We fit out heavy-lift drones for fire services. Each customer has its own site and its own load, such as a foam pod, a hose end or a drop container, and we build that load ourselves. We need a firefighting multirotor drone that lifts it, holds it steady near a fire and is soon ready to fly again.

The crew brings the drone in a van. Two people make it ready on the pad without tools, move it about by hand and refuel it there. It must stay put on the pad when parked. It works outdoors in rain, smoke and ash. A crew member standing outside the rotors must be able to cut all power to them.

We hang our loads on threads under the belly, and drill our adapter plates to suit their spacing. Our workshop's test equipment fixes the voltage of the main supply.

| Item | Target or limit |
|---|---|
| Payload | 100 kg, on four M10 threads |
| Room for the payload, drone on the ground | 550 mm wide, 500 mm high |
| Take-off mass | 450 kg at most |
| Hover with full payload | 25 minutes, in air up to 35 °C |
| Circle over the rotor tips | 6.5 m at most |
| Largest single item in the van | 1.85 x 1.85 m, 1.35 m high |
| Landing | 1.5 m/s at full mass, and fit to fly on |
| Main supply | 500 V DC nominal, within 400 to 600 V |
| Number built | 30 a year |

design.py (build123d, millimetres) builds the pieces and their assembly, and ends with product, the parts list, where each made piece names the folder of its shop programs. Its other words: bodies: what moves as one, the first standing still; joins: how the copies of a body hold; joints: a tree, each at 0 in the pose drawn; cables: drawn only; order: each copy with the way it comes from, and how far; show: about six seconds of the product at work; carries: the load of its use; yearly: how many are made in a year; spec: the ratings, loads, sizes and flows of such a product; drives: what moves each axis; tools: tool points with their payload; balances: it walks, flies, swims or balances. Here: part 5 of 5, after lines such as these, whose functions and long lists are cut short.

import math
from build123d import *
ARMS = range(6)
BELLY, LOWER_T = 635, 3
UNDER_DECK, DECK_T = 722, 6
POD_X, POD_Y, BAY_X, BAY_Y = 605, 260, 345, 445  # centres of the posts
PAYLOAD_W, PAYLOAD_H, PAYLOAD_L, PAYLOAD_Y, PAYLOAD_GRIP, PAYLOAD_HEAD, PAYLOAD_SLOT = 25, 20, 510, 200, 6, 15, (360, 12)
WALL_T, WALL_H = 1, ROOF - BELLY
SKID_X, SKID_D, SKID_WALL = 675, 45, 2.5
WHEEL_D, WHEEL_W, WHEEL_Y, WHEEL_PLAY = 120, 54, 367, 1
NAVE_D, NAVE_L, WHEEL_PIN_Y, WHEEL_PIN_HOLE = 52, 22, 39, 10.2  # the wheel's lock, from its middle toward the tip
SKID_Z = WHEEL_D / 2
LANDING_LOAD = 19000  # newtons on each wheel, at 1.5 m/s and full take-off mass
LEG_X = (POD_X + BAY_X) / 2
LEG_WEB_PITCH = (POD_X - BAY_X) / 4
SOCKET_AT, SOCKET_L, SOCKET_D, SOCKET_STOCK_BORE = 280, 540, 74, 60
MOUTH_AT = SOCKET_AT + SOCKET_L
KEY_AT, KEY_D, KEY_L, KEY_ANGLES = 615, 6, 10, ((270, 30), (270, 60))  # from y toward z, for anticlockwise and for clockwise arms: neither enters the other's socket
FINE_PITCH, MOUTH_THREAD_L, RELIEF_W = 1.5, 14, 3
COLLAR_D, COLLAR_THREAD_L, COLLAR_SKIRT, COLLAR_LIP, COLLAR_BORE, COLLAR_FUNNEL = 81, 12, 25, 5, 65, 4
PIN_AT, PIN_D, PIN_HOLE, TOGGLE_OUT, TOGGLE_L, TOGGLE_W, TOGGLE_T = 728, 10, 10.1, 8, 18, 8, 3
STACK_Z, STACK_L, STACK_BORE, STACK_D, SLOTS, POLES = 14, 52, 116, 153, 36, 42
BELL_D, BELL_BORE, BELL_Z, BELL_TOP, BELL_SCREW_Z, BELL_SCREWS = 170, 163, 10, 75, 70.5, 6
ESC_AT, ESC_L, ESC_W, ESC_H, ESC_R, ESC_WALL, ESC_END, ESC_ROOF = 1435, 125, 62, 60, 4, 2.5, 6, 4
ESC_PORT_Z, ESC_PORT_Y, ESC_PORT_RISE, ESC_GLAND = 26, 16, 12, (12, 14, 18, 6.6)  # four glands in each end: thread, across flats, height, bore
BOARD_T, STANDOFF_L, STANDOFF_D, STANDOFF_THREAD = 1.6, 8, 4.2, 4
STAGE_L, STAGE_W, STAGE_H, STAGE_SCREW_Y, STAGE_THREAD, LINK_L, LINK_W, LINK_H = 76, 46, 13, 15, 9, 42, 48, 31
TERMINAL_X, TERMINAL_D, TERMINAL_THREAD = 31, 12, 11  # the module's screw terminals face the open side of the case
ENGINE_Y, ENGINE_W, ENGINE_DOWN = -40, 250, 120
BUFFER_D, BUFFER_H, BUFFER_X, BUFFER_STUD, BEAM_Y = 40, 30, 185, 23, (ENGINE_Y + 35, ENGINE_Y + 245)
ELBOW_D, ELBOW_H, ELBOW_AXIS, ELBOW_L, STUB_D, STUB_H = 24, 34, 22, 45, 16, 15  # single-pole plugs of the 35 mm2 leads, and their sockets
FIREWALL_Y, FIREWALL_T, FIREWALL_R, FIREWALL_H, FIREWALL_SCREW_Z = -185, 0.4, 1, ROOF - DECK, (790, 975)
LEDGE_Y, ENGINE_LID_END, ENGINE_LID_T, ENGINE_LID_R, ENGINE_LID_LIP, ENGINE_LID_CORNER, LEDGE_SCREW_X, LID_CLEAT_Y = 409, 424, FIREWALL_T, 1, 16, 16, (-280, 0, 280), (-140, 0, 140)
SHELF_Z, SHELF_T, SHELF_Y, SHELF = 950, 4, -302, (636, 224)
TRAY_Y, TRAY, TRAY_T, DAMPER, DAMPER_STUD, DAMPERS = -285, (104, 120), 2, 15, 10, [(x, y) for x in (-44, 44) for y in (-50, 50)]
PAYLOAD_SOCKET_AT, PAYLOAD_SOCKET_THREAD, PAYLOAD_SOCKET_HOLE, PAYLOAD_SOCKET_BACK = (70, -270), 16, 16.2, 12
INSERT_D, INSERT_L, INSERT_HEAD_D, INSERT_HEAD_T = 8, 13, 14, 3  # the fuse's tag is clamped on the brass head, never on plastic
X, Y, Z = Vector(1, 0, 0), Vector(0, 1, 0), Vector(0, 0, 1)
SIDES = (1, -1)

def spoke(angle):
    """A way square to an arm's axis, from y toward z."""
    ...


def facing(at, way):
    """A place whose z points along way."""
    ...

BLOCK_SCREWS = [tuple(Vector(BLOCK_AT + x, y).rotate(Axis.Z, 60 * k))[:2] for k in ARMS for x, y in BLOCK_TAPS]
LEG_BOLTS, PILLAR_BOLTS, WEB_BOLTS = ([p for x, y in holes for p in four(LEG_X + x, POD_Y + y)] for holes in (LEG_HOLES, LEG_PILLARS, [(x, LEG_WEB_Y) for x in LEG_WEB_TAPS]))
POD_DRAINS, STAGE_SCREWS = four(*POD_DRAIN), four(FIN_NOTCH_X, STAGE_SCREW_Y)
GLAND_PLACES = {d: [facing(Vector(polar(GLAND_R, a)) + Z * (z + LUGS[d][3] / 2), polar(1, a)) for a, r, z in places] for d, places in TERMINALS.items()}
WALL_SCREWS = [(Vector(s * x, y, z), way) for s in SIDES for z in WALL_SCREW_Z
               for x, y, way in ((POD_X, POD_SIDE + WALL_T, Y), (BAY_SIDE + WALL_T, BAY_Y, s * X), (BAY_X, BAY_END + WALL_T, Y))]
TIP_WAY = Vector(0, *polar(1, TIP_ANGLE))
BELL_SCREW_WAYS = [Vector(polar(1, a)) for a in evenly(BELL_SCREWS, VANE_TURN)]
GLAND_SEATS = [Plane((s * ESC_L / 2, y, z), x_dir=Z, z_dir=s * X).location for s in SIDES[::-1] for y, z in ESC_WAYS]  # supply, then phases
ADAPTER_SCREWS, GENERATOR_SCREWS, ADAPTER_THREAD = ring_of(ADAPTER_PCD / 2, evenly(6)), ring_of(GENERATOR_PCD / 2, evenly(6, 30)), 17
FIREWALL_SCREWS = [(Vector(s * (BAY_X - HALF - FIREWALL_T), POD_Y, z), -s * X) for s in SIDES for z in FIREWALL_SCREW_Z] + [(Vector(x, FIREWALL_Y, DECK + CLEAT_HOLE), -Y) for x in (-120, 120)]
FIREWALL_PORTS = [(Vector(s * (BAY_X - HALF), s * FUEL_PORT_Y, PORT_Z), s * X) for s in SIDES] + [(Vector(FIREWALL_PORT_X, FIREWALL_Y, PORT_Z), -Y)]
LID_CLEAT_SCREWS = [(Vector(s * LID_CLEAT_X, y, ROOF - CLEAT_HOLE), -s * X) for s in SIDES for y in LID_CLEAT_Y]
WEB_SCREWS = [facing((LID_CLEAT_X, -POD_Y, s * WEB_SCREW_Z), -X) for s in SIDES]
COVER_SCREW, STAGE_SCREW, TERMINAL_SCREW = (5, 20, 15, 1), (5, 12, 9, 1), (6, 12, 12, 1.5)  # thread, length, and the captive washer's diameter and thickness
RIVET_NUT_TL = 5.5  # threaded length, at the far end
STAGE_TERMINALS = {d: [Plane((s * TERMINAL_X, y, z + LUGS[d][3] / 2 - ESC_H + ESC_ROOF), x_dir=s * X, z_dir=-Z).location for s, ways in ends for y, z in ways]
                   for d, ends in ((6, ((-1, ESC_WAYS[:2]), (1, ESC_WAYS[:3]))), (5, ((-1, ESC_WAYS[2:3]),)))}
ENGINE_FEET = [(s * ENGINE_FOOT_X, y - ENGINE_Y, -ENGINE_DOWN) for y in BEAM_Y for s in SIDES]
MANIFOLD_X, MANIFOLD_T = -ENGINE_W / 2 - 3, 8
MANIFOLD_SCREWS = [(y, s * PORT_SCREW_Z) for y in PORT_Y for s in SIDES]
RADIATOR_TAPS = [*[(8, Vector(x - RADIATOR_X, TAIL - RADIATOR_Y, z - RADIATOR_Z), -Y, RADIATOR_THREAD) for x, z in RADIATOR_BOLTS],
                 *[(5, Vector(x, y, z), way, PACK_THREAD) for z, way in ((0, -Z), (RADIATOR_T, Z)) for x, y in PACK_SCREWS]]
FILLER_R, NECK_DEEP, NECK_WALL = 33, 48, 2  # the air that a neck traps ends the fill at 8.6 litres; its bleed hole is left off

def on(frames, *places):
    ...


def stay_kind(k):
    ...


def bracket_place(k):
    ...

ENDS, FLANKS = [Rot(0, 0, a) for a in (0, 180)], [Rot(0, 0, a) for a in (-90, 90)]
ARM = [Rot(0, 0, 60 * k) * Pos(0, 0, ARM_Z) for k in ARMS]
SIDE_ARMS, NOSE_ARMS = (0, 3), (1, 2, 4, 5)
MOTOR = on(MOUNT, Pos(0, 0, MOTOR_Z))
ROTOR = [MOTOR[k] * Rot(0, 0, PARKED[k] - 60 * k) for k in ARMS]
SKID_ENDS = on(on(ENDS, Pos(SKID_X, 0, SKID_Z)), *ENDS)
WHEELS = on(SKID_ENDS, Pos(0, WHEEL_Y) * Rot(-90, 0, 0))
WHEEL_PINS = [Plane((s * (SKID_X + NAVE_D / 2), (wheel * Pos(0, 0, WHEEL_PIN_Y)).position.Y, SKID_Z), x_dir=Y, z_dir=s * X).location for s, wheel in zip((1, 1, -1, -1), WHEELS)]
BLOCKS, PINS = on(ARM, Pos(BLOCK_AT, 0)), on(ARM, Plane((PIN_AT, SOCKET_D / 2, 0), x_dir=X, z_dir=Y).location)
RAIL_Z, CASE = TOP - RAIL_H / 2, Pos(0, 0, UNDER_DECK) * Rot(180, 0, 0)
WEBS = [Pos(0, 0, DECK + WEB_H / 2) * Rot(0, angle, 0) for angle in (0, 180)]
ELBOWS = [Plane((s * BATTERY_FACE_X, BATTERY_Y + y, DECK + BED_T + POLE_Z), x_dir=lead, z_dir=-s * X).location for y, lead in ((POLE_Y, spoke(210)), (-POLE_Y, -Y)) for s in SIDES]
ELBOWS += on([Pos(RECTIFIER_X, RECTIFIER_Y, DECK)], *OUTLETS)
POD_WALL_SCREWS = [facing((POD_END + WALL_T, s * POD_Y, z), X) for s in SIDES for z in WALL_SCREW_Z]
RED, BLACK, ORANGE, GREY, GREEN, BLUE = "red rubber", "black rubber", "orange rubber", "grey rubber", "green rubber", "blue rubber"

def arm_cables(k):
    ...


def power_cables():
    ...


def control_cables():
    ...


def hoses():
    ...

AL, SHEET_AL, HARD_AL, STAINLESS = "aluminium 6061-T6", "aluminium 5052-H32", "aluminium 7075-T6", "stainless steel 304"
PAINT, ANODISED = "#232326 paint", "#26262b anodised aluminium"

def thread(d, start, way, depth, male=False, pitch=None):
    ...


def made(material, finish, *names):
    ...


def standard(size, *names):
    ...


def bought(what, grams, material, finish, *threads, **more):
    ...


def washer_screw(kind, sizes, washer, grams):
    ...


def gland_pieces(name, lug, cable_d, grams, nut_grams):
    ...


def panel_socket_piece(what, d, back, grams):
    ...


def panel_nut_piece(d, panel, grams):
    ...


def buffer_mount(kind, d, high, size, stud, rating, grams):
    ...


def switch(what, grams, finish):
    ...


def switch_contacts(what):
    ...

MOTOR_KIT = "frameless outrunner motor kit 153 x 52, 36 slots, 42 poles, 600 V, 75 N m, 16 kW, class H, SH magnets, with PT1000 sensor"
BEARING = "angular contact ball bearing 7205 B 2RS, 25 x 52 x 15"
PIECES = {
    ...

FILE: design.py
    **made(AL, PAINT, "Leg shin"),
    **made(AL, ANODISED, "Leg web"),
    **standard("ISO4762 M3x5", "Board screw"), **standard("ISO4762 M4x8", "Shelf screw"), **standard("ISO4762 M4x10", "Controller foot screw", "Inlet screw"),
    **standard("ISO4762 M4x12", "Receptacle screw", "Plug screw"), **standard("ISO4762 M4x20", "Clamp screw"), **standard("ISO4762 M4x45", "Bay fan screw"),
    **standard("ISO4762 M5x8", "Earth screw", "Stage earth screw"), **standard("ISO4762 M5x12", "Service screw"),
    **standard("ISO4762 M5x16", "Retainer screw", "Fan screw"), **standard("ISO4762 M5x30", "Pinch screw", "Cooler screw"),
    **standard("ISO4762 M6x10", "Deck screw", "Case screw"), **standard("ISO4762 M6x16", "Pillar screw"),
    **standard("ISO4762 M8x12", "Feed screw"), **standard("ISO4762 M8x20", "Deck bolt", "Stay screw", "Motor screw"),
    **standard("ISO4762 M8x25", "Belly bolt", "Adapter screw"), **standard("ISO4762 M8x30", "Bracket screw"), **standard("ISO4762 M8x45", "Hub bolt", "Radiator screw"),
    **standard("ISO4762 M8x100", "Generator bolt"), **standard("ISO4762 M10x25", "Engine bolt"),
    **standard("ISO10642 M3x8", "Bell ring screw"), **standard("ISO10642 M3x10", "Controller case screw"),
    **standard("ISO10642 M5x20", "Bell cap screw"), **standard("ISO10642 M6x16", "Plate screw"),
    **standard("ISO10511 M4", "Tray nut", "Inlet nut", "Bay fan nut"), **standard("ISO7040 M5", "Service nut"), **standard("ISO7040 M8", "Mount nut"), **standard("ISO2338 6x10", "Socket key"),
    **standard("TAPPING 4.2x13", "Lid screw", "Firewall screw", "Web screw", "Cleat screw", "Engine lid screw"), **standard("TAPPING 4.2x19", "Bar screw"),
    **standard("ORING 56x2.5", "Spigot seal"), **standard("ORING 71x2", "Collar ring"),
    "Wall screw": {"bought": "TAPPING 4.2x13", "finish": "blackened steel"},
    "Carrier screw": {"bought": "ISO7380 M5x12", "finish": "blackened steel"},
    "Cover screw": washer_screw("captive hand screw with folding bail", COVER_SCREW, "washer", 7),
    "Radar screw": washer_screw("button head socket screw", COVER_SCREW, "washer", 5),
    "Stage screw": washer_screw("socket cap screw", STAGE_SCREW, "bonded seal, whose steel ring takes the preload,", 4),
    **{name: washer_screw("socket cap screw", TERMINAL_SCREW, "conical spring washer", 6) for name in ("Terminal screw", "Stage terminal screw")},
    "Manifold screw": bought("socket cap screw M8 x 20 of heat-resistant A286, head drilled for locking wire", 14, "stainless steel 316", "stainless steel", thread(8, (0, 0, 0), -Z, 20, True)),
    "Fuse insert": bought("headed, knurled brass insert M6, 8 x 13, head 14 x 3", 5.4, "brass C360", "brass", thread(6, (0, 0, 0), -Z, INSERT_L)),
    "Rivet nut": bought("blind rivet nut M5, flat head, sheet 3-5.5, steel", 2.21, "zinc steel", "zinc steel", thread(5, Z * -9, -Z, RIVET_NUT_TL)),
    "Standoff": bought("blind self-clinching standoff M3, 8 long", 0.7, "zinc steel", "zinc steel", thread(3, Z * STANDOFF_L, -Z, STANDOFF_THREAD)),
    "Case sleeve": bought("headed, knurled compression limiter for M6, 9 x 4", 1.7, "brass C360", "brass"),
    "Spring pin": bought("spring pin ISO 8752 6 x 45", 6, "spring steel", "blackened steel"),
    **{name: bought("spring pin ISO 8752 6 x 12", 1.6, "spring steel", "blackened steel") for name in ("Block pin", "Mount pin")},
    **{name: bought("drop-nose lock pin 10 x 78 with knob and sprung toggle, stainless", grams, STAINLESS, "stainless steel") for name, grams in (("Lock pin", 88), ("Pin toggle", 3))},
    **{name: bought("drop-nose lock pin 10 x 56 with knob and sprung toggle, stainless, blackened", grams, STAINLESS, "blackened steel") for name, grams in (("Wheel pin", 74), ("Wheel toggle", 3))},
    **{name: bought(f"tinned tube lug {wire} mm2, M{d}", grams, "copper", "tin")
       for name, wire, d, grams in (("Earth lug", 4, 5, 1.5), ("Stage earth lug", 4, 5, 1.5), ("Branch lug", 10, 6, 3.6), ("Stage lug", 10, 6, 3.6), ("Feed lug", 35, 8, 11.1))},
    **gland_pieces("Branch gland", 6, "4.5 to 10", 6.4, 1.3), **gland_pieces("Feed gland", 8, "7 to 13", 12.8, 2),
    "Controller gland": bought("nylon gland M12 x 1.5 with O-ring, IP68, for a cable of 3 to 6.5 mm", 3.5, "PA6", "black plastic", thread(ESC_GLAND[0], (0, 0, 0), -Z, ESC_END, True, FINE_PITCH)),
    **{f"{name} bearing {ring}": bought(BEARING, grams, "bearing steel 100Cr6", "steel") for name in ("Lift", "Top") for ring, grams in (("outer", 90), ("inner", 43))},
    "Stator": bought(MOTOR_KIT, 3190, "copper", "copper"),
    "Magnet ring": bought(MOTOR_KIT, 715, "steel", "nickel"),
    "Left propeller": bought("carbon propeller 67 x 34 inch, anticlockwise", 1400, "carbon fibre", "#4a4a4e paint"),
    "Right propeller": bought("carbon propeller 67 x 34 inch, clockwise", 1400, "carbon fibre", "#4a4a4e paint"),
    "Skid plug": bought("ribbed rubber end plug for tube dia. 45 x 2.5", 16, "rubber EPDM", BLACK),
    "End plug": bought("ribbed rubber end plug for tube dia. 60 x 3.5", 25, "rubber EPDM", BLACK),
    "Lead sleeve": bought("silicone cable sleeve for a 20 mm hole, 17 mm bore", 2, "silicone", BLACK),
    "Tube grommet": bought("oblong rubber grommet for a 44 x 22 slot, 3.5 mm wall", 3, "rubber EPDM", BLACK),
    "Payload socket": panel_socket_piece("M12 panel socket, IP67, 5 contacts, 4 A", PAYLOAD_SOCKET_THREAD, PAYLOAD_SOCKET_BACK, 14),
    "Payload socket nut": panel_nut_piece(PAYLOAD_SOCKET_THREAD, LOWER_T, 4),
    "Elbow plug": bought("latching single-pole elbow plug for 35 mm2, 1000 V 250 A, finger-proof", 60, "PA6-GF30 V0", "orange plastic"),
    "Firewall grommet": bought(f"silicone grommet for a 22 mm hole, 22 x 17, {FIREWALL_T} mm panel", 2, "silicone", BLACK),
    **{name: bought(f"nitrile grommet for a 12 mm hole, 12 x 8, {panel} mm panel", 1, "rubber NBR", BLACK) for name, panel in (("Deck grommet", DECK_T), ("Belly grommet", LOWER_T), ("Tail grommet", WALL_T))},
    **{name: bought(f"oblong rubber grommet for an 84 x 22 slot, {panel} mm panel", 5, "rubber EPDM", BLACK) for name, panel in (("Deck trim", DECK_T), ("Shelf trim", SHELF_T))},
    "Receptacle": bought("blind-mate flanged receptacle, IP67, 2 x 100 A 1000 V, earth and 6 signal contacts that mate last", 90, "PBT-GF30 V0", "orange plastic"),
    "Arm plug": bought("blind-mate flanged plug, IP67, 2 x 100 A 1000 V, earth and 6 signal contacts that mate last", 80, "PBT-GF30 V0", "orange plastic"),
    "Power stage": bought("three-phase SiC power module 1200 V 120 A, with isolated gate drivers, current sensors and screw terminals", 190, "PBT-GF30 V0", "black plastic",
                          *[thread(5, at, -Z, STAGE_THREAD) for at in STAGE_SCREWS], *[thread(d, p.position, Z, TERMINAL_THREAD) for d, places in STAGE_TERMINALS.items() for p in places]),
    "Link capacitor": bought("film capacitor 40 uF 800 V", 90, "PBT-GF30 V0", "blue plastic"),
    "Branch fuse": bought("bolt-on fuse 100 A 750 V DC", 60, "ceramic", "white"),
    "Engine": bought("twin-rotor liquid-cooled rotary engine 100 kW, fuel injected, with water pump", 62000, "aluminium A356", "aluminium",
                     *[thread(8, (x, 0, z), Y, 18) for x, z in ADAPTER_SCREWS], *[thread(10, at, Z, 18) for at in ENGINE_FEET],
                     *[thread(8, (MANIFOLD_X, y - ENGINE_Y, z), X, 18) for y, z in MANIFOLD_SCREWS]),
    "Generator": bought("liquid-cooled axial-flux starter-generator 228 x 86, 600 V, 95 kW, keyed bore 30", 16000, "aluminium A356", "dark grey paint"),
    "Rectifier": bought("liquid-cooled active rectifier 600 V 250 A, with output fuse and contactor, and a switched, fused 20 A output", 7800, "aluminium A380", "grey paint"),
    "Silencer": bought("insulated exhaust silencer 120 x 290 with twin-port manifold and its steel gasket", 5500, STAINLESS, "stainless steel"),
    "Band clamp": bought("stepped exhaust band clamp for a lap joint, 57 to 60, 40 wide, with all-metal lock nuts", 170, STAINLESS, "stainless steel"),
    "Pipe lagging": bought("knitted basalt sleeve for a 60 mm exhaust pipe, 4 thick", 90, "fabric", "grey"),
    "Radiator": bought("aluminium radiator 500 x 370 x 80 with two feet, header tank and pressure cap, filled", 11500, "aluminium 3003-H14", "aluminium",
                       *[thread(d, at, -way, depth) for d, at, way, depth in RADIATOR_TAPS]),
    "Cooler": bought("aluminium radiator 500 x 370 x 18 with header tank and pressure cap, filled", 3000, "aluminium 3003-H14", "aluminium"),
    "Fan": bought("axial fan 400 with shroud and finger guard, 500 V DC 4.5 kW, with its own inverter, IP67", 6000, "aluminium A380", "black paint"),
    "Bay fan": bought("axial fan 119 x 38, 24 V 30 W, brushless, IP68", 390, "aluminium A380", "black paint"),
    "Air inlet": bought("duct flange 70 with insect screen", 60, "PA6-GF30", "black plastic"),
    "Coolant pump": bought("coolant pump 24 V 60 W, 10 l/min", 700, "PPS-GF40", "black plastic"),
    "Engine mount": buffer_mount("rubber", BUFFER_D, BUFFER_H, 8, BUFFER_STUD, "790 N", 93),

    "Tray damper": buffer_mount("silicone gel", DAMPER, DAMPER, 4, DAMPER_STUD, "0.6 N/mm", 6),  # the tray of 0.28 kg swings at 15 Hz, half the rotors' speed in hover
    "Fuel pump": bought("fuel pump 24 V 40 W in a header tank, with filter, regulator and shut-off valve", 1300, "aluminium A380", "aluminium"),
    "Filler": bought(f"spin-weld filler neck 50, reaching {NECK_DEEP} down, with 1 mm bleed hole, cap, roll-over breather, level sender and float-valve pick-up", 172, "HDPE", "black plastic"),
    "Battery": bought("lithium battery module 66S, 244 V, 2.25 kWh, with protection, monitor and thermistors", 15000, "PC-ABS V0", "#2c4a7a plastic"),
    "Contactor": bought("sealed DC contactor 800 V 300 A, coil 24 V 4 W", 330, "PA6-GF30 V0", "black plastic"),
    "Precharge unit": bought("precharge and bleed resistor unit 800 V with relay, insulation monitor and two 5 A fuses", 140, "aluminium 6063-T6", "aluminium"),
    "Service plug": bought("manual service disconnect, IP67, with 250 A 750 V fuse 38 x 92", 750, "PA6-GF30 V0", "orange plastic"),
    "Converter": bought("isolated DC converter 400-600 V to 24 V, 300 W, with current limit and ideal diode", 750, "aluminium 6063-T6", "aluminium"),
    "Backup battery": bought("lithium backup battery 24 V 3 Ah with charger, ideal diode, protection and thermistor", 480, "ABS V0", "blue plastic"),
    "Engine controller": bought("engine control unit 24 V with three fused outputs, two level inputs and a cut-off input", 300, "aluminium A380", "aluminium"),
    "Flight controller": bought("flight controller with three inertial units and barometer, two isolated 24 V inputs", 110, "aluminium 6061-T6", "dark grey paint"),
    "Radio": bought("data radio and control receiver, 15 km", 90, "ABS", "black plastic"),
    "Stop receiver": bought("remote emergency stop receiver 24 V with aerial and two relay contacts, 10 A, which only its transmitter's stop opens", 110, "ABS V0", "yellow plastic"),
    "Radio aerial": bought("flat radio aerial 70", 40, "ASA", "black plastic"),
    "Satellite antenna": bought("flat satellite navigation antenna 170 with compass", 180, "ASA", "dark grey plastic"),
    "Radar altimeter": bought("radar altimeter 24 GHz, 24 V", 150, "ASA", "black plastic"),
    "Stop button": switch("emergency stop button 22 mm, 40 mm head, twist release", 28, "red plastic"),
    "Stop contacts": switch_contacts("2 NC"),
    "Master switch": switch("key switch 22 mm, two positions, maintained", 36, "black plastic"),
    "Master contacts": switch_contacts("2 NO"),
}
PIECES["Socket"]["threads"] = PIECES["Clockwise socket"]["threads"] = [thread(SOCKET_D, X * SOCKET_L, -X, MOUTH_THREAD_L, True, FINE_PITCH)]
PIECES["Controller case"]["threads"] = [thread(ESC_GLAND[0], seat.position, X * -math.copysign(1, seat.position.X), ESC_END, False, FINE_PITCH) for seat in GLAND_SEATS]
PIECES["Lock collar"]["threads"] = [thread(SOCKET_D, (0, 0, 0), -X, COLLAR_THREAD_L, False, FINE_PITCH)]


def copies(name, count, k=0):
    """The copies of the k-th set of that many."""
    return [f"{name}-{k * count + n + 1}" for n in range(count)]


def numbers(name, first, last):
    return [f"{name}-{n}" for n in range(first, last + 1)]


def each(k, *names):
    return [f"{name}-{k + 1}" for name in names]


def propeller_of(k):
    return f"{('Left', 'Right')[k % 2]} propeller-{k // 2 + 1}"


def handed(name, k):
    """The socket or spigot of an arm."""
    return f"{(name.title(), f'Clockwise {name}')[k % 2]}-{k // 2 + 1}"


def pairs(how, *links):
    return [[a, b, how] for a, b in links]


def way(place, direction):
    return [round(v, 6) for v in (place * Pos(direction)).position - place.position]


def put(names, direction=None, travel=None):
    return {"put": [names] if isinstance(names, str) else names, **({"from": list(direction), "travel": travel} if direction else {})}


def group(name, *steps):
    return {"group": name, "steps": list(steps)}


OUT, ACROSS = [Vector(way(arm, X)) for arm in ARM], [Vector(way(arm, Y)) for arm in ARM]
SKID_WAYS = [Vector(way(end, Y)) for end in SKID_ENDS]

BODIES = {"frame": []}
for k in ARMS:
    BODIES[f"arm {k + 1}"] = [
        *each(k, "Arm tube", "Spigot seal", "Arm plug", "Pin sleeve", "End plug", "Motor mount", "Mount pin", "Motor plate", "Lead sleeve", "Motor base", "Stator", "Lift bearing outer", "Top bearing outer",
              "Controller base", "Controller board", "Controller gasket", "Controller case", "Power stage", "Link capacitor", "Stage earth lug", "Stage earth screw"), handed("spigot", k),
        *[copy for name, count in (("Plug screw", 2), ("Tube grommet", 2), ("Pinch screw", 3), ("Plate screw", 4), ("Motor screw", 6), ("Controller clamp", 2), ("Clamp screw", 2), ("Controller foot screw", 4),
                                   ("Standoff", 4), ("Board screw", 4), ("Controller case screw", 4), ("Stage screw", 4), ("Controller gland", 8), ("Stage lug", 5), ("Stage terminal screw", 5))
          for copy in copies(name, count, k)]]
    BODIES[f"rotor {k + 1}"] = [*each(k, "Motor shaft", "Lift bearing inner", "Top bearing inner", "Inner spacer", "Shaft retainer", "Bell cap", "Bell ring", "Magnet ring", "Hub plate"),
                                propeller_of(k), *copies("Retainer screw", 3, k), *copies("Bell cap screw", 3, k), *copies("Bell ring screw", BELL_SCREWS, k), *copies("Hub bolt", 6, k)]
    BODIES[f"collar {k + 1}"], BODIES[f"pin {k + 1}"], BODIES[f"toggle {k + 1}"] = each(k, "Lock collar"), each(k, "Lock pin"), each(k, "Pin toggle")
for k in range(4):
    BODIES[f"wheel {k + 1}"], BODIES[f"wheel pin {k + 1}"], BODIES[f"wheel toggle {k + 1}"] = each(k, "Wheel", "Tyre"), each(k, "Wheel pin"), each(k, "Wheel toggle")

TOGGLE_Z, WHEEL_TOGGLE_Z = SOCKET_D + TOGGLE_OUT, NAVE_D + TOGGLE_OUT
PIN_DRAWN = TOGGLE_Z + TOGGLE_L / 2 - 4  # the pin is clear of the arm, with its tip in the near wall
WHEEL_PIN_DRAWN = WHEEL_TOGGLE_Z + TOGGLE_L / 2 + 3  # clear of the nave
JOINTS = [joint for k in ARMS for joint in (
    {"name": f"collar {k + 1}", "type": "screw", "on": "frame", "moves": f"collar {k + 1}", "at": list((ARM[k] * Pos(MOUTH_AT, 0)).position), "axis": list(OUT[k]),
     "pitch": FINE_PITCH, "range": [0, 360 * (COLLAR_THREAD_L + 1.5) / FINE_PITCH], "comes_out": True},
    {"name": f"pin {k + 1}", "type": "slide", "on": "frame", "moves": f"pin {k + 1}", "at": list((ARM[k] * Pos(PIN_AT, 0)).position), "axis": list(ACROSS[k]),
     "range": [0, PIN_DRAWN + 6], "comes_out": True, "after": {f"toggle {k + 1}": 90}},
    {"name": f"toggle {k + 1}", "type": "hinge", "on": f"pin {k + 1}", "moves": f"toggle {k + 1}", "at": list((PINS[k] * Pos(0, 0, -TOGGLE_Z)).position), "axis": [0, 0, 1],
     "range": [0, 90], "holds_by": each(k, "Pin toggle", "Lock pin")},
    {"name": f"coupling {k + 1}", "type": "slide", "on": "frame", "moves": f"arm {k + 1}", "at": list((ARM[k] * Pos(PIN_AT, 0)).position), "axis": list(OUT[k]),
     "range": [0, 280], "comes_out": True, "after": {f"collar {k + 1}": 720, f"toggle {k + 1}": 90, f"pin {k + 1}": PIN_DRAWN}, "holds_by": each(k, "Lock pin", "Pin sleeve")},
    {"name": f"rotor {k + 1}", "type": "hinge", "on": f"arm {k + 1}", "moves": f"rotor {k + 1}", "at": list((MOTOR[k] * Pos(0, 0, STACK_Z + STACK_L / 2)).position), "axis": [0, 0, 1]})]
JOINTS += [joint for k, pin in enumerate(WHEEL_PINS) for joint in (
    {"name": f"wheel pin {k + 1}", "type": "slide", "on": "frame", "moves": f"wheel pin {k + 1}", "at": list((pin * Pos(0, 0, -NAVE_D / 2)).position), "axis": way(pin, Z),
     "range": [0, WHEEL_PIN_DRAWN], "comes_out": True, "after": {f"wheel toggle {k + 1}": 90}},
    {"name": f"wheel toggle {k + 1}", "type": "hinge", "on": f"wheel pin {k + 1}", "moves": f"wheel toggle {k + 1}", "at": list((pin * Pos(0, 0, -WHEEL_TOGGLE_Z)).position), "axis": [0, 0, 1],
     "range": [0, 90], "holds_by": each(k, "Wheel toggle", "Wheel pin")},
    {"name": f"wheel {k + 1}", "type": "hinge", "on": "frame", "moves": f"wheel {k + 1}", "at": list(WHEELS[k].position), "axis": [0, 1, 0],
     "after": {f"wheel toggle {k + 1}": 90, f"wheel pin {k + 1}": WHEEL_PIN_DRAWN}, "holds_by": each(k, "Wheel pin", "Wheel")})]

POSTS = [*copies("Corner post", 8), *copies("Inner post", 2), *copies("Firewall post", 2)]
STAY_POSTS = {"Side stay post-1": "End rail-1", "Side stay post-2": "End rail-2", **{f"{end} stay post-{n}": name for end, name in (("Nose", "Nose rail-2"), ("Tail", "Nose rail-1")) for n in (1, 2)},
              "Radiator post-1": "Nose rail-1"}
RAILS = {"Bay rail-1": ("Inner post-1", "Firewall post-1"), "Bay rail-2": ("Inner post-2", "Firewall post-2"),
         "End rail-1": ("Corner post-1", "Corner post-4"), "End rail-2": ("Corner post-2", "Corner post-3"),
         "Nose rail-1": ("Corner post-5", "Corner post-6"), "Nose rail-2": ("Corner post-7", "Corner post-8"),
         "Pod rail-1": ("Corner post-1", "Firewall post-1"), "Pod rail-2": ("Corner post-2", "Firewall post-2"),
         "Pod rail-3": ("Corner post-3", "Inner post-2"), "Pod rail-4": ("Corner post-4", "Inner post-1"),
         "Short rail-1": ("Corner post-8", "Inner post-1"), "Short rail-2": ("Corner post-5", "Firewall post-1"),
         "Short rail-3": ("Corner post-6", "Firewall post-2"), "Short rail-4": ("Corner post-7", "Inner post-2")}
NUT_RAILS = ["Bay rail-1", "Bay rail-2", "Bay rail-2", "Bay rail-1", "Nose rail-1", "Nose rail-1", "Nose rail-2", "Nose rail-2", *copies("Pod rail", 4) * 2, "Lower deck-1", "Lower deck-1"]

JOINS = [
    # The cage and the landing gear are TIG welded; seams that a wall lies on are dressed flush. The cage is then aged, and each half of the gear solution treated and aged to T6
    *pairs("weld", *[(name, "Upper deck-1") for name in [*POSTS, *STAY_POSTS]], *STAY_POSTS.items(), *[(name, end) for name, ends in RAILS.items() for end in ends],
           *[(name, "Top plate-1") for name in RAILS]),
    *[join for k in range(4) for join in (
        *pairs("weld", each(k, "Leg plate", "Leg stub"), each(k, "Leg plate", "Leg strut"), each(k, "Leg stub", "Leg brace"), each(k, "Leg brace", "Leg shin"),
               each(k, "Leg strut", "Leg shin"), each(k, "Leg shin", "Leg foot"), (f"Leg foot-{k + 1}", f"Skid-{k // 2 + 1}")),
        *pairs("glue", (f"Axle-{k + 1}", f"Skid-{k // 2 + 1}")),
        *pairs("press", each(k, "Tyre", "Wheel"), each(k, "Skid plug", "Skid tip"), *[(pin, f"Axle-{k + 1}") for pin in copies("Spring pin", 2, k)],
               (f"Spring pin-{2 * k + 1}", f"Skid-{k // 2 + 1}"), (f"Spring pin-{2 * k + 2}", f"Skid tip-{k + 1}")))],
    *pairs("crimp", *zip(copies("Rivet nut", 18), NUT_RAILS)),
    *[join for k in ARMS for join in (
        *pairs("press", each(k, "Block pin", "Root block"), each(k, "Mount pin", "Motor mount"), each(k, "End plug", "Arm tube"), each(k, "Lead sleeve", "Motor mount"),
               each(k, "Lift bearing outer", "Motor base"), each(k, "Top bearing outer", "Motor base"), each(k, "Lift bearing inner", "Motor shaft"), each(k, "Top bearing inner", "Motor shaft"),
               *[(name, handed("socket", k)) for name in copies("Socket key", 2, k)], *[(name, f"Arm tube-{k + 1}") for name in copies("Tube grommet", 2, k)],
               *[(name, f"Controller base-{k + 1}") for name in copies("Standoff", 4, k)]),
        *pairs("glue", *[(name, handed("socket", k)) for name in each(k, "Root block", "Stay ring")], *[(name, handed("spigot", k)) for name in each(k, "Arm tube", "Pin sleeve")],
               each(k, "Stator", "Motor base"), each(k, "Magnet ring", "Bell ring")),
        *pairs("glue", each(k, "Link capacitor", "Power stage")),  # it is soldered to the module's DC pins, and bedded in silicone
        *pairs("clamp", each(k, "Motor mount", "Arm tube"), *[(name, f"Arm tube-{k + 1}") for name in copies("Controller clamp", 2, k)]))],
    *pairs("press", *[(name, "Shelf-1") for name in [*copies("Standoff", 4, 6), "Shelf trim-1"]], *[(name, "Firewall-1") for name in copies("Firewall grommet", 3)],
           *[(name, "Upper deck-1") for name in copies("Deck trim", 3) + copies("Deck grommet", 2)], *[(name, "Lower deck-1") for name in copies("Belly grommet", 2)], ("Tail grommet-1", "Tail wall-1")),
    *pairs("press", *zip(copies("Elbow plug", 6), [*copies("Battery", 2) * 2, "Rectifier-1", "Rectifier-1"])),  # pushed on until they latch
    *pairs("glue", *[(name, "Upper deck-1") for name in copies("Drain tube", 4)]),  # in the fuel-proof sealant that also closes the edges of each pod's floor
    *pairs("clamp", ("Band clamp-1", "Silencer-1"), ("Band clamp-1", "Tail pipe-1")),
    *pairs("press", *[(name, "Distribution case-1") for name in copies("Fuse insert", 6) + copies("Case sleeve", 4)]),  # knurled, and melted in
    *pairs("press", ("Pipe lagging-1", "Tail pipe-1")),  # stretched over the pipe, and wired at its ends
    *pairs("weld", each(0, "Filler", "Fuel tank"), each(1, "Filler", "Fuel tank")),  # spin welded
    # The foam is self-adhesive; the light modules and the aerials sit on foam tape
    *pairs("glue", *[(name, "Upper deck-1") for name in copies("Tank bed", 2) + copies("Battery bed", 2)], *[(name, "Top plate-1") for name in ("Canopy seal-1", *copies("Pod seal", 2))],
           ("Lid seal-1", "Distribution case-1"), ("Flight controller-1", "Avionics tray-1"), ("Radio-1", "Avionics tray-1"), ("Satellite antenna-1", "Canopy-1"), ("Radio aerial-1", "Lower deck-1")),
]


def driven_in(name, places, first=1):
    """Steps that bring screws in along their own axes; parallel ones share a step."""
    steps = {}
    for n, place in enumerate(places, first):
        steps.setdefault(tuple(way(place, Z)), []).append(f"{name}-{n}")
    return [put(names, direction, 35) for direction, names in steps.items()]


def led(names, *moves):
    """A step of several straight moves, from its place outward."""
    return {"put": names, "path": [list(move) for move in moves]}


def leg_bolts_in(name, first, direction):
    """Those under a rail, or over a brace, come in from the side."""
    rows = {}
    for n, (x, y) in enumerate(LEG_BOLTS, first):
        under_rail = direction == Z and abs(x) in (BAY_X, POD_X)
        aside = (math.copysign(LEG_WEB_PITCH / 2, math.copysign(LEG_X, x) - x), 0, 0) if under_rail else (0, -math.copysign(75, y), 0) if abs(y) > POD_Y else None
        rows.setdefault(aside, []).append(f"{name}-{n}")
    return [led(names, direction * 35, aside) if aside else put(names, direction, 35) for aside, names in rows.items()]


def block_bolts_in():
    """Two lie under the ledge at the tail."""
    covered = [f"Deck bolt-{n}" for n, (x, y) in enumerate(BLOCK_SCREWS, 1) if y > LEDGE_Y]
    return [put([name for name in copies("Deck bolt", len(BLOCK_SCREWS)) if name not in covered], Z, 30), led(covered, Z * 30, -Y * 40, Z * 290)]


def gland_steps(name, lug):
    return [step for n, place in enumerate(on([CASE], *GLAND_PLACES[lug])) for step in (put(each(n, f"{name} nut"), way(place, -Z), 15), put(each(n, name), way(place, Z), 20))]


def gear_steps(side):
    legs, out = (2 * side, 2 * side + 1), X * SIDES[side]
    steps = [put(f"Skid-{side + 1}"), put(copies("Leg foot", 2, side), Z, 60), put(copies("Leg shin", 2, side), Z, 60), put(copies("Leg brace", 2, side), Z, 60),
             put(copies("Leg stub", 2, side), Z, 60), put(copies("Leg strut", 2, side), Z, 80), put(copies("Leg plate", 2, side), Z, 30)]
    for k in legs:
        steps += [put(each(k, "Axle"), SKID_WAYS[k], 180), group(f"wheel {k + 1}", put(each(k, "Wheel")), put(each(k, "Tyre"), SKID_WAYS[k], 80)), put(f"@wheel {k + 1}", SKID_WAYS[k], 135),
                  put(each(k, "Skid tip"), SKID_WAYS[k], 70), put(copies("Spring pin", 2, k), out, 60), put(each(k, "Skid plug"), way(SKID_ENDS[k], TIP_WAY), 30),
                  put(each(k, "Wheel pin"), out, 80), put(each(k, "Wheel toggle"), -out, 20)]
    return group(f"gear {side + 1}", *steps)


def socket_steps(k):
    contacts = group(f"contacts {k + 1}", put(each(k, "Connector carrier")), put(each(k, "Receptacle"), OUT[k], 40), put(copies("Receptacle screw", 2, k), OUT[k], 40))
    return group(f"socket {k + 1}", put(each(k, "Root block")), put(handed("socket", k), OUT[k], 190), put(each(k, "Block pin"), Z, 20), contacts, put(f"@contacts {k + 1}", OUT[k], 310),
                 *[put(name, way(ARM[k], spoke(angle)), 20) for name, angle in zip(copies("Socket key", 2, k), KEY_ANGLES[k % 2])],
                 *[put(f"Carrier screw-{2 * k + n + 1}", ACROSS[k] * s, 20) for n, s in enumerate(SIDES)], put(each(k, "Earth lug"), -OUT[k], 15), put(each(k, "Earth screw"), -OUT[k], 20))


def stay_steps(k):
    kind = stay_kind(k)
    n = (NOSE_ARMS if k % 3 else SIDE_ARMS).index(k)
    normal = way(bracket_place(k), X)
    near = k % 3 % 2  # the stay beside the wall goes on with its bracket
    far = 1 - near
    stays, sides = copies(f"{kind.title()} stay", 2, n), [ACROSS[k] * s for s in SIDES]
    screws = [copies("Stay screw", 2, 2 * k + m) for m in range(2)]  # lower, upper
    return [put(each(k, "Stay ring"), OUT[k], 160),  # its glue sets after the stays are screwed on, so that it finds its own place
            group(f"stay {k + 1}", put(each(n, f"{kind.title()} bracket")), put(stays[near], sides[near], 20), put(screws[near][1], sides[near], 30)),
            put(f"@stay {k + 1}", OUT[k] + Z, 80), put(copies("Bracket screw", 2, k), normal, 60), put(screws[near][0], sides[near], 30),
            put(stays[far], sides[far], 30), put(screws[far], sides[far], 30)]


def motor_steps(k):
    bell = group(f"bell {k + 1}", put(each(k, "Bell ring")), put(each(k, "Magnet ring"), Z, 70), put(each(k, "Bell cap"), Z, 30),
                 *driven_in("Bell ring screw", [ROTOR[k] * facing((0, 0, 0), w) for w in BELL_SCREW_WAYS], BELL_SCREWS * k + 1),
                 put(each(k, "Motor shaft"), -Z, 130), put(copies("Bell cap screw", 3, k), Z, 30))
    return group(f"motor {k + 1}", put(each(k, "Motor base")), put(each(k, "Lift bearing outer", "Lift bearing inner"), -Z, 40),
                 put(each(k, "Inner spacer"), Z, 50), put(each(k, "Top bearing outer", "Top bearing inner"), Z, 30), put(each(k, "Stator"), Z, 80),
                 bell, put(f"@bell {k + 1}", Z, 90), put(each(k, "Shaft retainer"), -Z, 25), put(copies("Retainer screw", 3, k), -Z, 40))


def controller_steps(k):
    top = group(f"inverter {k + 1}", put(each(k, "Controller case")), *[put(copies("Controller gland", 4, 2 * k + n), OUT[k] * -s, 15) for n, s in enumerate(SIDES)],
                put(each(k, "Power stage"), -Z, 60), put(copies("Stage screw", 4, k), Z, 30), put(each(k, "Link capacitor"), -Z, 50),
                put(copies("Stage lug", 5, k) + each(k, "Stage earth lug"), -Z, 50), put(copies("Stage terminal screw", 5, k) + each(k, "Stage earth screw"), -Z, 60))
    return group(f"controller {k + 1}", put(each(k, "Controller base")), put(copies("Standoff", 4, k), -Z, 15), put(each(k, "Controller board"), Z, 20),
                 put(copies("Board screw", 4, k), Z, 15), put(each(k, "Controller gasket"), Z, 20), top, put(f"@inverter {k + 1}", Z, 30), put(copies("Controller case screw", 4, k), -Z, 20))


def arm_steps(k):
    out, across = OUT[k], ACROSS[k]
    return group(f"arm {k + 1}", put(each(k, "Arm tube")), put(handed("spigot", k), -out, 210), put(each(k, "Pin sleeve"), across, 70), put(each(k, "Spigot seal"), -out, 50),
                 put(each(k, "Arm plug"), -out, 35), put(copies("Plug screw", 2, k), -out, 40),
                 put(copies("Controller clamp", 2, k), out, 620), put(copies("Clamp screw", 2, k), across, 45), put(copies("Tube grommet", 2, k), Z, 20),
                 put(each(k, "Motor mount"), out, 110), put(each(k, "Mount pin"), across, 20), put(copies("Pinch screw", 3, k), -across, 60), put(each(k, "End plug"), out, 30),
                 put(each(k, "Motor plate"), Z, 20), put(copies("Plate screw", 4, k), Z, 25), put(each(k, "Lead sleeve"), Z, 25),
                 motor_steps(k), put(f"@motor {k + 1}", Z, 30), put(copies("Motor screw", 6, k), -Z, 30),
                 controller_steps(k), put(f"@controller {k + 1}", Z, 30), put(copies("Controller foot screw", 4, k), Z, 20))


ORDER = [
    put("Upper deck-1"), put(POSTS, Z, 120), put(list(STAY_POSTS), Z, 30), put(list(RAILS), Z, 50), put("Top plate-1", Z, 20), put(copies("Rivet nut", 16), Z, 20),
    put([*copies("Engine mount", 4), *copies("Shelf pillar", 8), *copies("Deck trim", 3), *copies("Deck grommet", 2), "Earth lug-7"], Z, 320), put("Earth screw-7", Z, 20),
    put(copies("Mount nut", 4) + copies("Pillar screw", 8), -Z, 25), put(copies("Drain tube", 4), -Z, 20),
    group("distribution", put("Distribution case-1"), put([*copies("Fuse insert", 6), *copies("Case sleeve", 4), "Plus bar-1", "Minus bar-1", "Lid seal-1"], -Z, 75), put(copies("Bar screw", 9), -Z, 70),
          *gland_steps("Branch gland", 6), *gland_steps("Feed gland", 8), put(copies("Branch fuse", 6), -Z, 50),
          put(copies("Branch lug", 12) + copies("Feed lug", 4), -Z, 60), put(copies("Terminal screw", 18) + copies("Feed screw", 4), -Z, 70)),
    put("@distribution", -Z, 40), put(copies("Case screw", 4), -Z, 90),
    *[step for k in ARMS for step in (socket_steps(k), put(f"@socket {k + 1}", -Z, 100))], put(copies("Deck pillar", 8) + copies("Leg web", 4), -Z, 100),
    *block_bolts_in(), put(numbers("Deck bolt", 65, 68), Z, 35), *leg_bolts_in("Deck bolt", 37, Z),
    group("belly", put("Lower deck-1"), put([*numbers("Rivet nut", 17, 18), *copies("Belly grommet", 2), "Radio aerial-1", "Payload socket-1"], -Z, 20), put("Payload socket nut-1", Z, 20)),
    put("@belly", -Z, 40), put([*numbers("Deck bolt", 69, 104), "Radar altimeter-1", "Distribution lid-1"], -Z, 35), put(copies("Radar screw", 2) + copies("Lid screw", 6), -Z, 35),
    *[step for side in range(2) for step in (gear_steps(side), put(f"@gear {side + 1}", -Z, 40))], *leg_bolts_in("Belly bolt", 1, -Z),
    put(copies("Payload rail", 2), -Z, 30), put(numbers("Belly bolt", 29, 32), -Z, 45),
    put(["Nose wall-1", "Tail wall-1", *copies("Pod wall", 2)], Z, 400), *driven_in("Wall screw", on(ENDS, *[facing(*place) for place in WALL_SCREWS], *POD_WALL_SCREWS)),
    put(["Stop button-1", "Master switch-1", "Service plug-1"], X, 55), put(copies("Service screw", 4), X, 20),
    put(["Stop contacts-1", "Master contacts-1"], -X, 60), put(copies("Service nut", 4), -X, 70),
    led(["Bay fan-1"], -X * 60, -Y * 20, Z * 230), put(copies("Bay fan screw", 4), X, 55), led(copies("Bay fan nut", 4), -X * 25, -Y * 20, Z * 230),
    put(["Tail grommet-1", "Air inlet-1"], Y, 30), put(copies("Inlet screw", 4), Y, 20), put(copies("Inlet nut", 4), -Y, 60),
    put(["Firewall cleat-1", "Rectifier-1", "Fuel pump-1", "Coolant pump-1", "Precharge unit-1", *copies("Contactor", 2)], Z, 310), put(numbers("Deck screw", 17, 33), Z, 20),
    group("power unit", put("Engine-1"), put(copies("Engine beam", 2), -Z, 30), put(copies("Engine bolt", 4), -Z, 45), put("Generator adapter-1", -Y, 110), put(copies("Adapter screw", 6), -Y, 60),
          put("Generator-1", -Y, 80), put(copies("Generator bolt", 6), -Y, 110)),
    put("@power unit", Z, 300), led(copies("Mount nut", 4, 1), Z * 25, Y * 12, Z * 230),
    # The manifold is screwed on through the empty pod, and the rectifier plugged from the empty nose, before the firewall goes in
    group("silencer", put("Silencer-1"), put("Band clamp-1", Y, 80)), led(["@silencer"], -X * 15, Z * 230), led(copies("Manifold screw", 4), -X * 160, Z * 230),
    group("exhaust", put("Tail pipe-1"), put("Pipe lagging-1", -Y, 290)), put("@exhaust", Y, 200), put(numbers("Elbow plug", 5, 6), -Y, 30),
    put("Firewall-1", Z, 310), put(copies("Pod web", 2), Z, 310), put(copies("Lid cleat", 2), Z, 30),
    *driven_in("Firewall screw", [facing(*place) for place in FIREWALL_SCREWS]), *driven_in("Web screw", on(WEBS, *WEB_SCREWS)), *driven_in("Cleat screw", [facing(*place) for place in LID_CLEAT_SCREWS]),
    *[put(f"Firewall grommet-{n}", direction, 15) for n, (at, direction) in enumerate(FIREWALL_PORTS, 1)],
    put(copies("Tank bed", 2) + copies("Battery bed", 2), Z, 310),
    *[step for k in range(2) for step in (group(f"tank {k + 1}", put(each(k, "Fuel tank")), put(each(k, "Filler"), Z, 230)), put(f"@tank {k + 1}", Z, 300))],
    put(copies("Battery", 2), Z, 300), put(copies("Tank strap", 4) + copies("Battery strap", 4), Z, 310), put(numbers("Deck screw", 1, 16), Z, 20),
    *[led(each(n, "Elbow plug"), way(ELBOWS[n], Z * (STUB_H + 2)), Z * 170) for n in range(4)],
    group("shelf", put("Shelf-1"), put(copies("Standoff", 4, 6), -Z, 15),
          put(["Shelf trim-1", "Hub board-1", "Stop receiver-1", "Engine controller-1", "Backup battery-1", *copies("Converter", 2), *copies("Tray damper", 4)], Z, 30),
          put(copies("Board screw", 4, 6) + copies("Shelf screw", 10), Z, 20), put("Avionics tray-1", Z, 50), put(copies("Tray nut", 4), Z, 20), put(["Flight controller-1", "Radio-1"], Z, 40)),
    put("@shelf", Z, 90), put(copies("Pillar screw", 8, 1), Z, 25),
    *[step for k in ARMS for step in stay_steps(k)],
    group("cooling", put("Radiator-1"), put("Cooler-1", Y, 60), put(copies("Cooler screw", 4), Z, 40), put("Fan-1", -Z, 20), put(copies("Fan screw", 4), -Z, 110)),
    put("@cooling", Y, 80), led(copies("Radiator screw", 4), -Y * 85, Z * 160),
    put("Engine lid-1", Z, 40), put(copies("Engine lid screw", 9), Z, 20),
    put(["Canopy seal-1", *copies("Pod seal", 2)], Z, 60), put(["Canopy-1", *copies("Pod cover", 2)], Z, 100), put(copies("Cover screw", 16), Z, 30),
    put("Satellite antenna-1", Z, 20),
    *[step for k in ARMS for step in (put(each(k, "Collar ring"), OUT[k], 35), put(each(k, "Cone ring"), OUT[k], 25), put(each(k, "Lock collar"), OUT[k], 40), arm_steps(k),
                                      put(f"@arm {k + 1}", OUT[k], 290), put(each(k, "Lock pin"), ACROSS[k], 100),
                                      put(each(k, "Pin toggle"), -ACROSS[k], 20))],  # the toggle goes through with its pin, in line, and is turned across afterwards
    put([propeller_of(k) for k in ARMS], Z, 50), put(copies("Hub plate", 6), Z, 20), put(copies("Hub bolt", 36), Z, 55),
]


def spin(turns):
    return {f"rotor {k + 1}": 360 * turns * SIDES[k % 2] for k in ARMS}


product = {
    "name": "Firefighting hexacopter",
    "yearly": 30,
    "pieces": PIECES,
    "bodies": BODIES,
    "joins": JOINS,
    "joints": JOINTS,
    "drives": [{"joint": f"rotor {k + 1}", "by": each(k, "Stator", "Magnet ring"), "rated": 75, "peak": 135, "speed": 2700 * 6, "brake": False} for k in ARMS],
    "tools": [{"on": "Payload rail-1", "at": [0, 0, BELLY - PAYLOAD_H], "payload_kg": 100}],
    "balances": True,
    "cables": [*[run for k in ARMS for run in arm_cables(k)], *power_cables(), *control_cables(), *hoses()],
    "order": ORDER,
    "carries": [{"on": copies("Payload rail", 2), "newtons": 981}],
    "show": [{"move": spin(1), "seconds": 1.5}, {"move": spin(4), "seconds": 1.5, "steady": True}, {"move": spin(12), "seconds": 3, "steady": True}],
    "spec": {"size": [None, None, 1194], "grams": 320000, "volts": 500,  # the mass is an estimate: 450 kg at take-off, less 100 of payload, fuel and a margin
             "mates": [["Payload rail-1", "M10"], ["Motor shaft-1", "PCD 50"]],
             "loads": [{"on": "Motor mount-1", "newtons": 2200, "way": [0, 0, 1]},
                       {"on": "Axle-1", "newtons": LANDING_LOAD, "way": [0, 0, 1], "at": [SKID_X, WHEEL_Y, SKID_Z]}]},  # the four wheels are alike
}
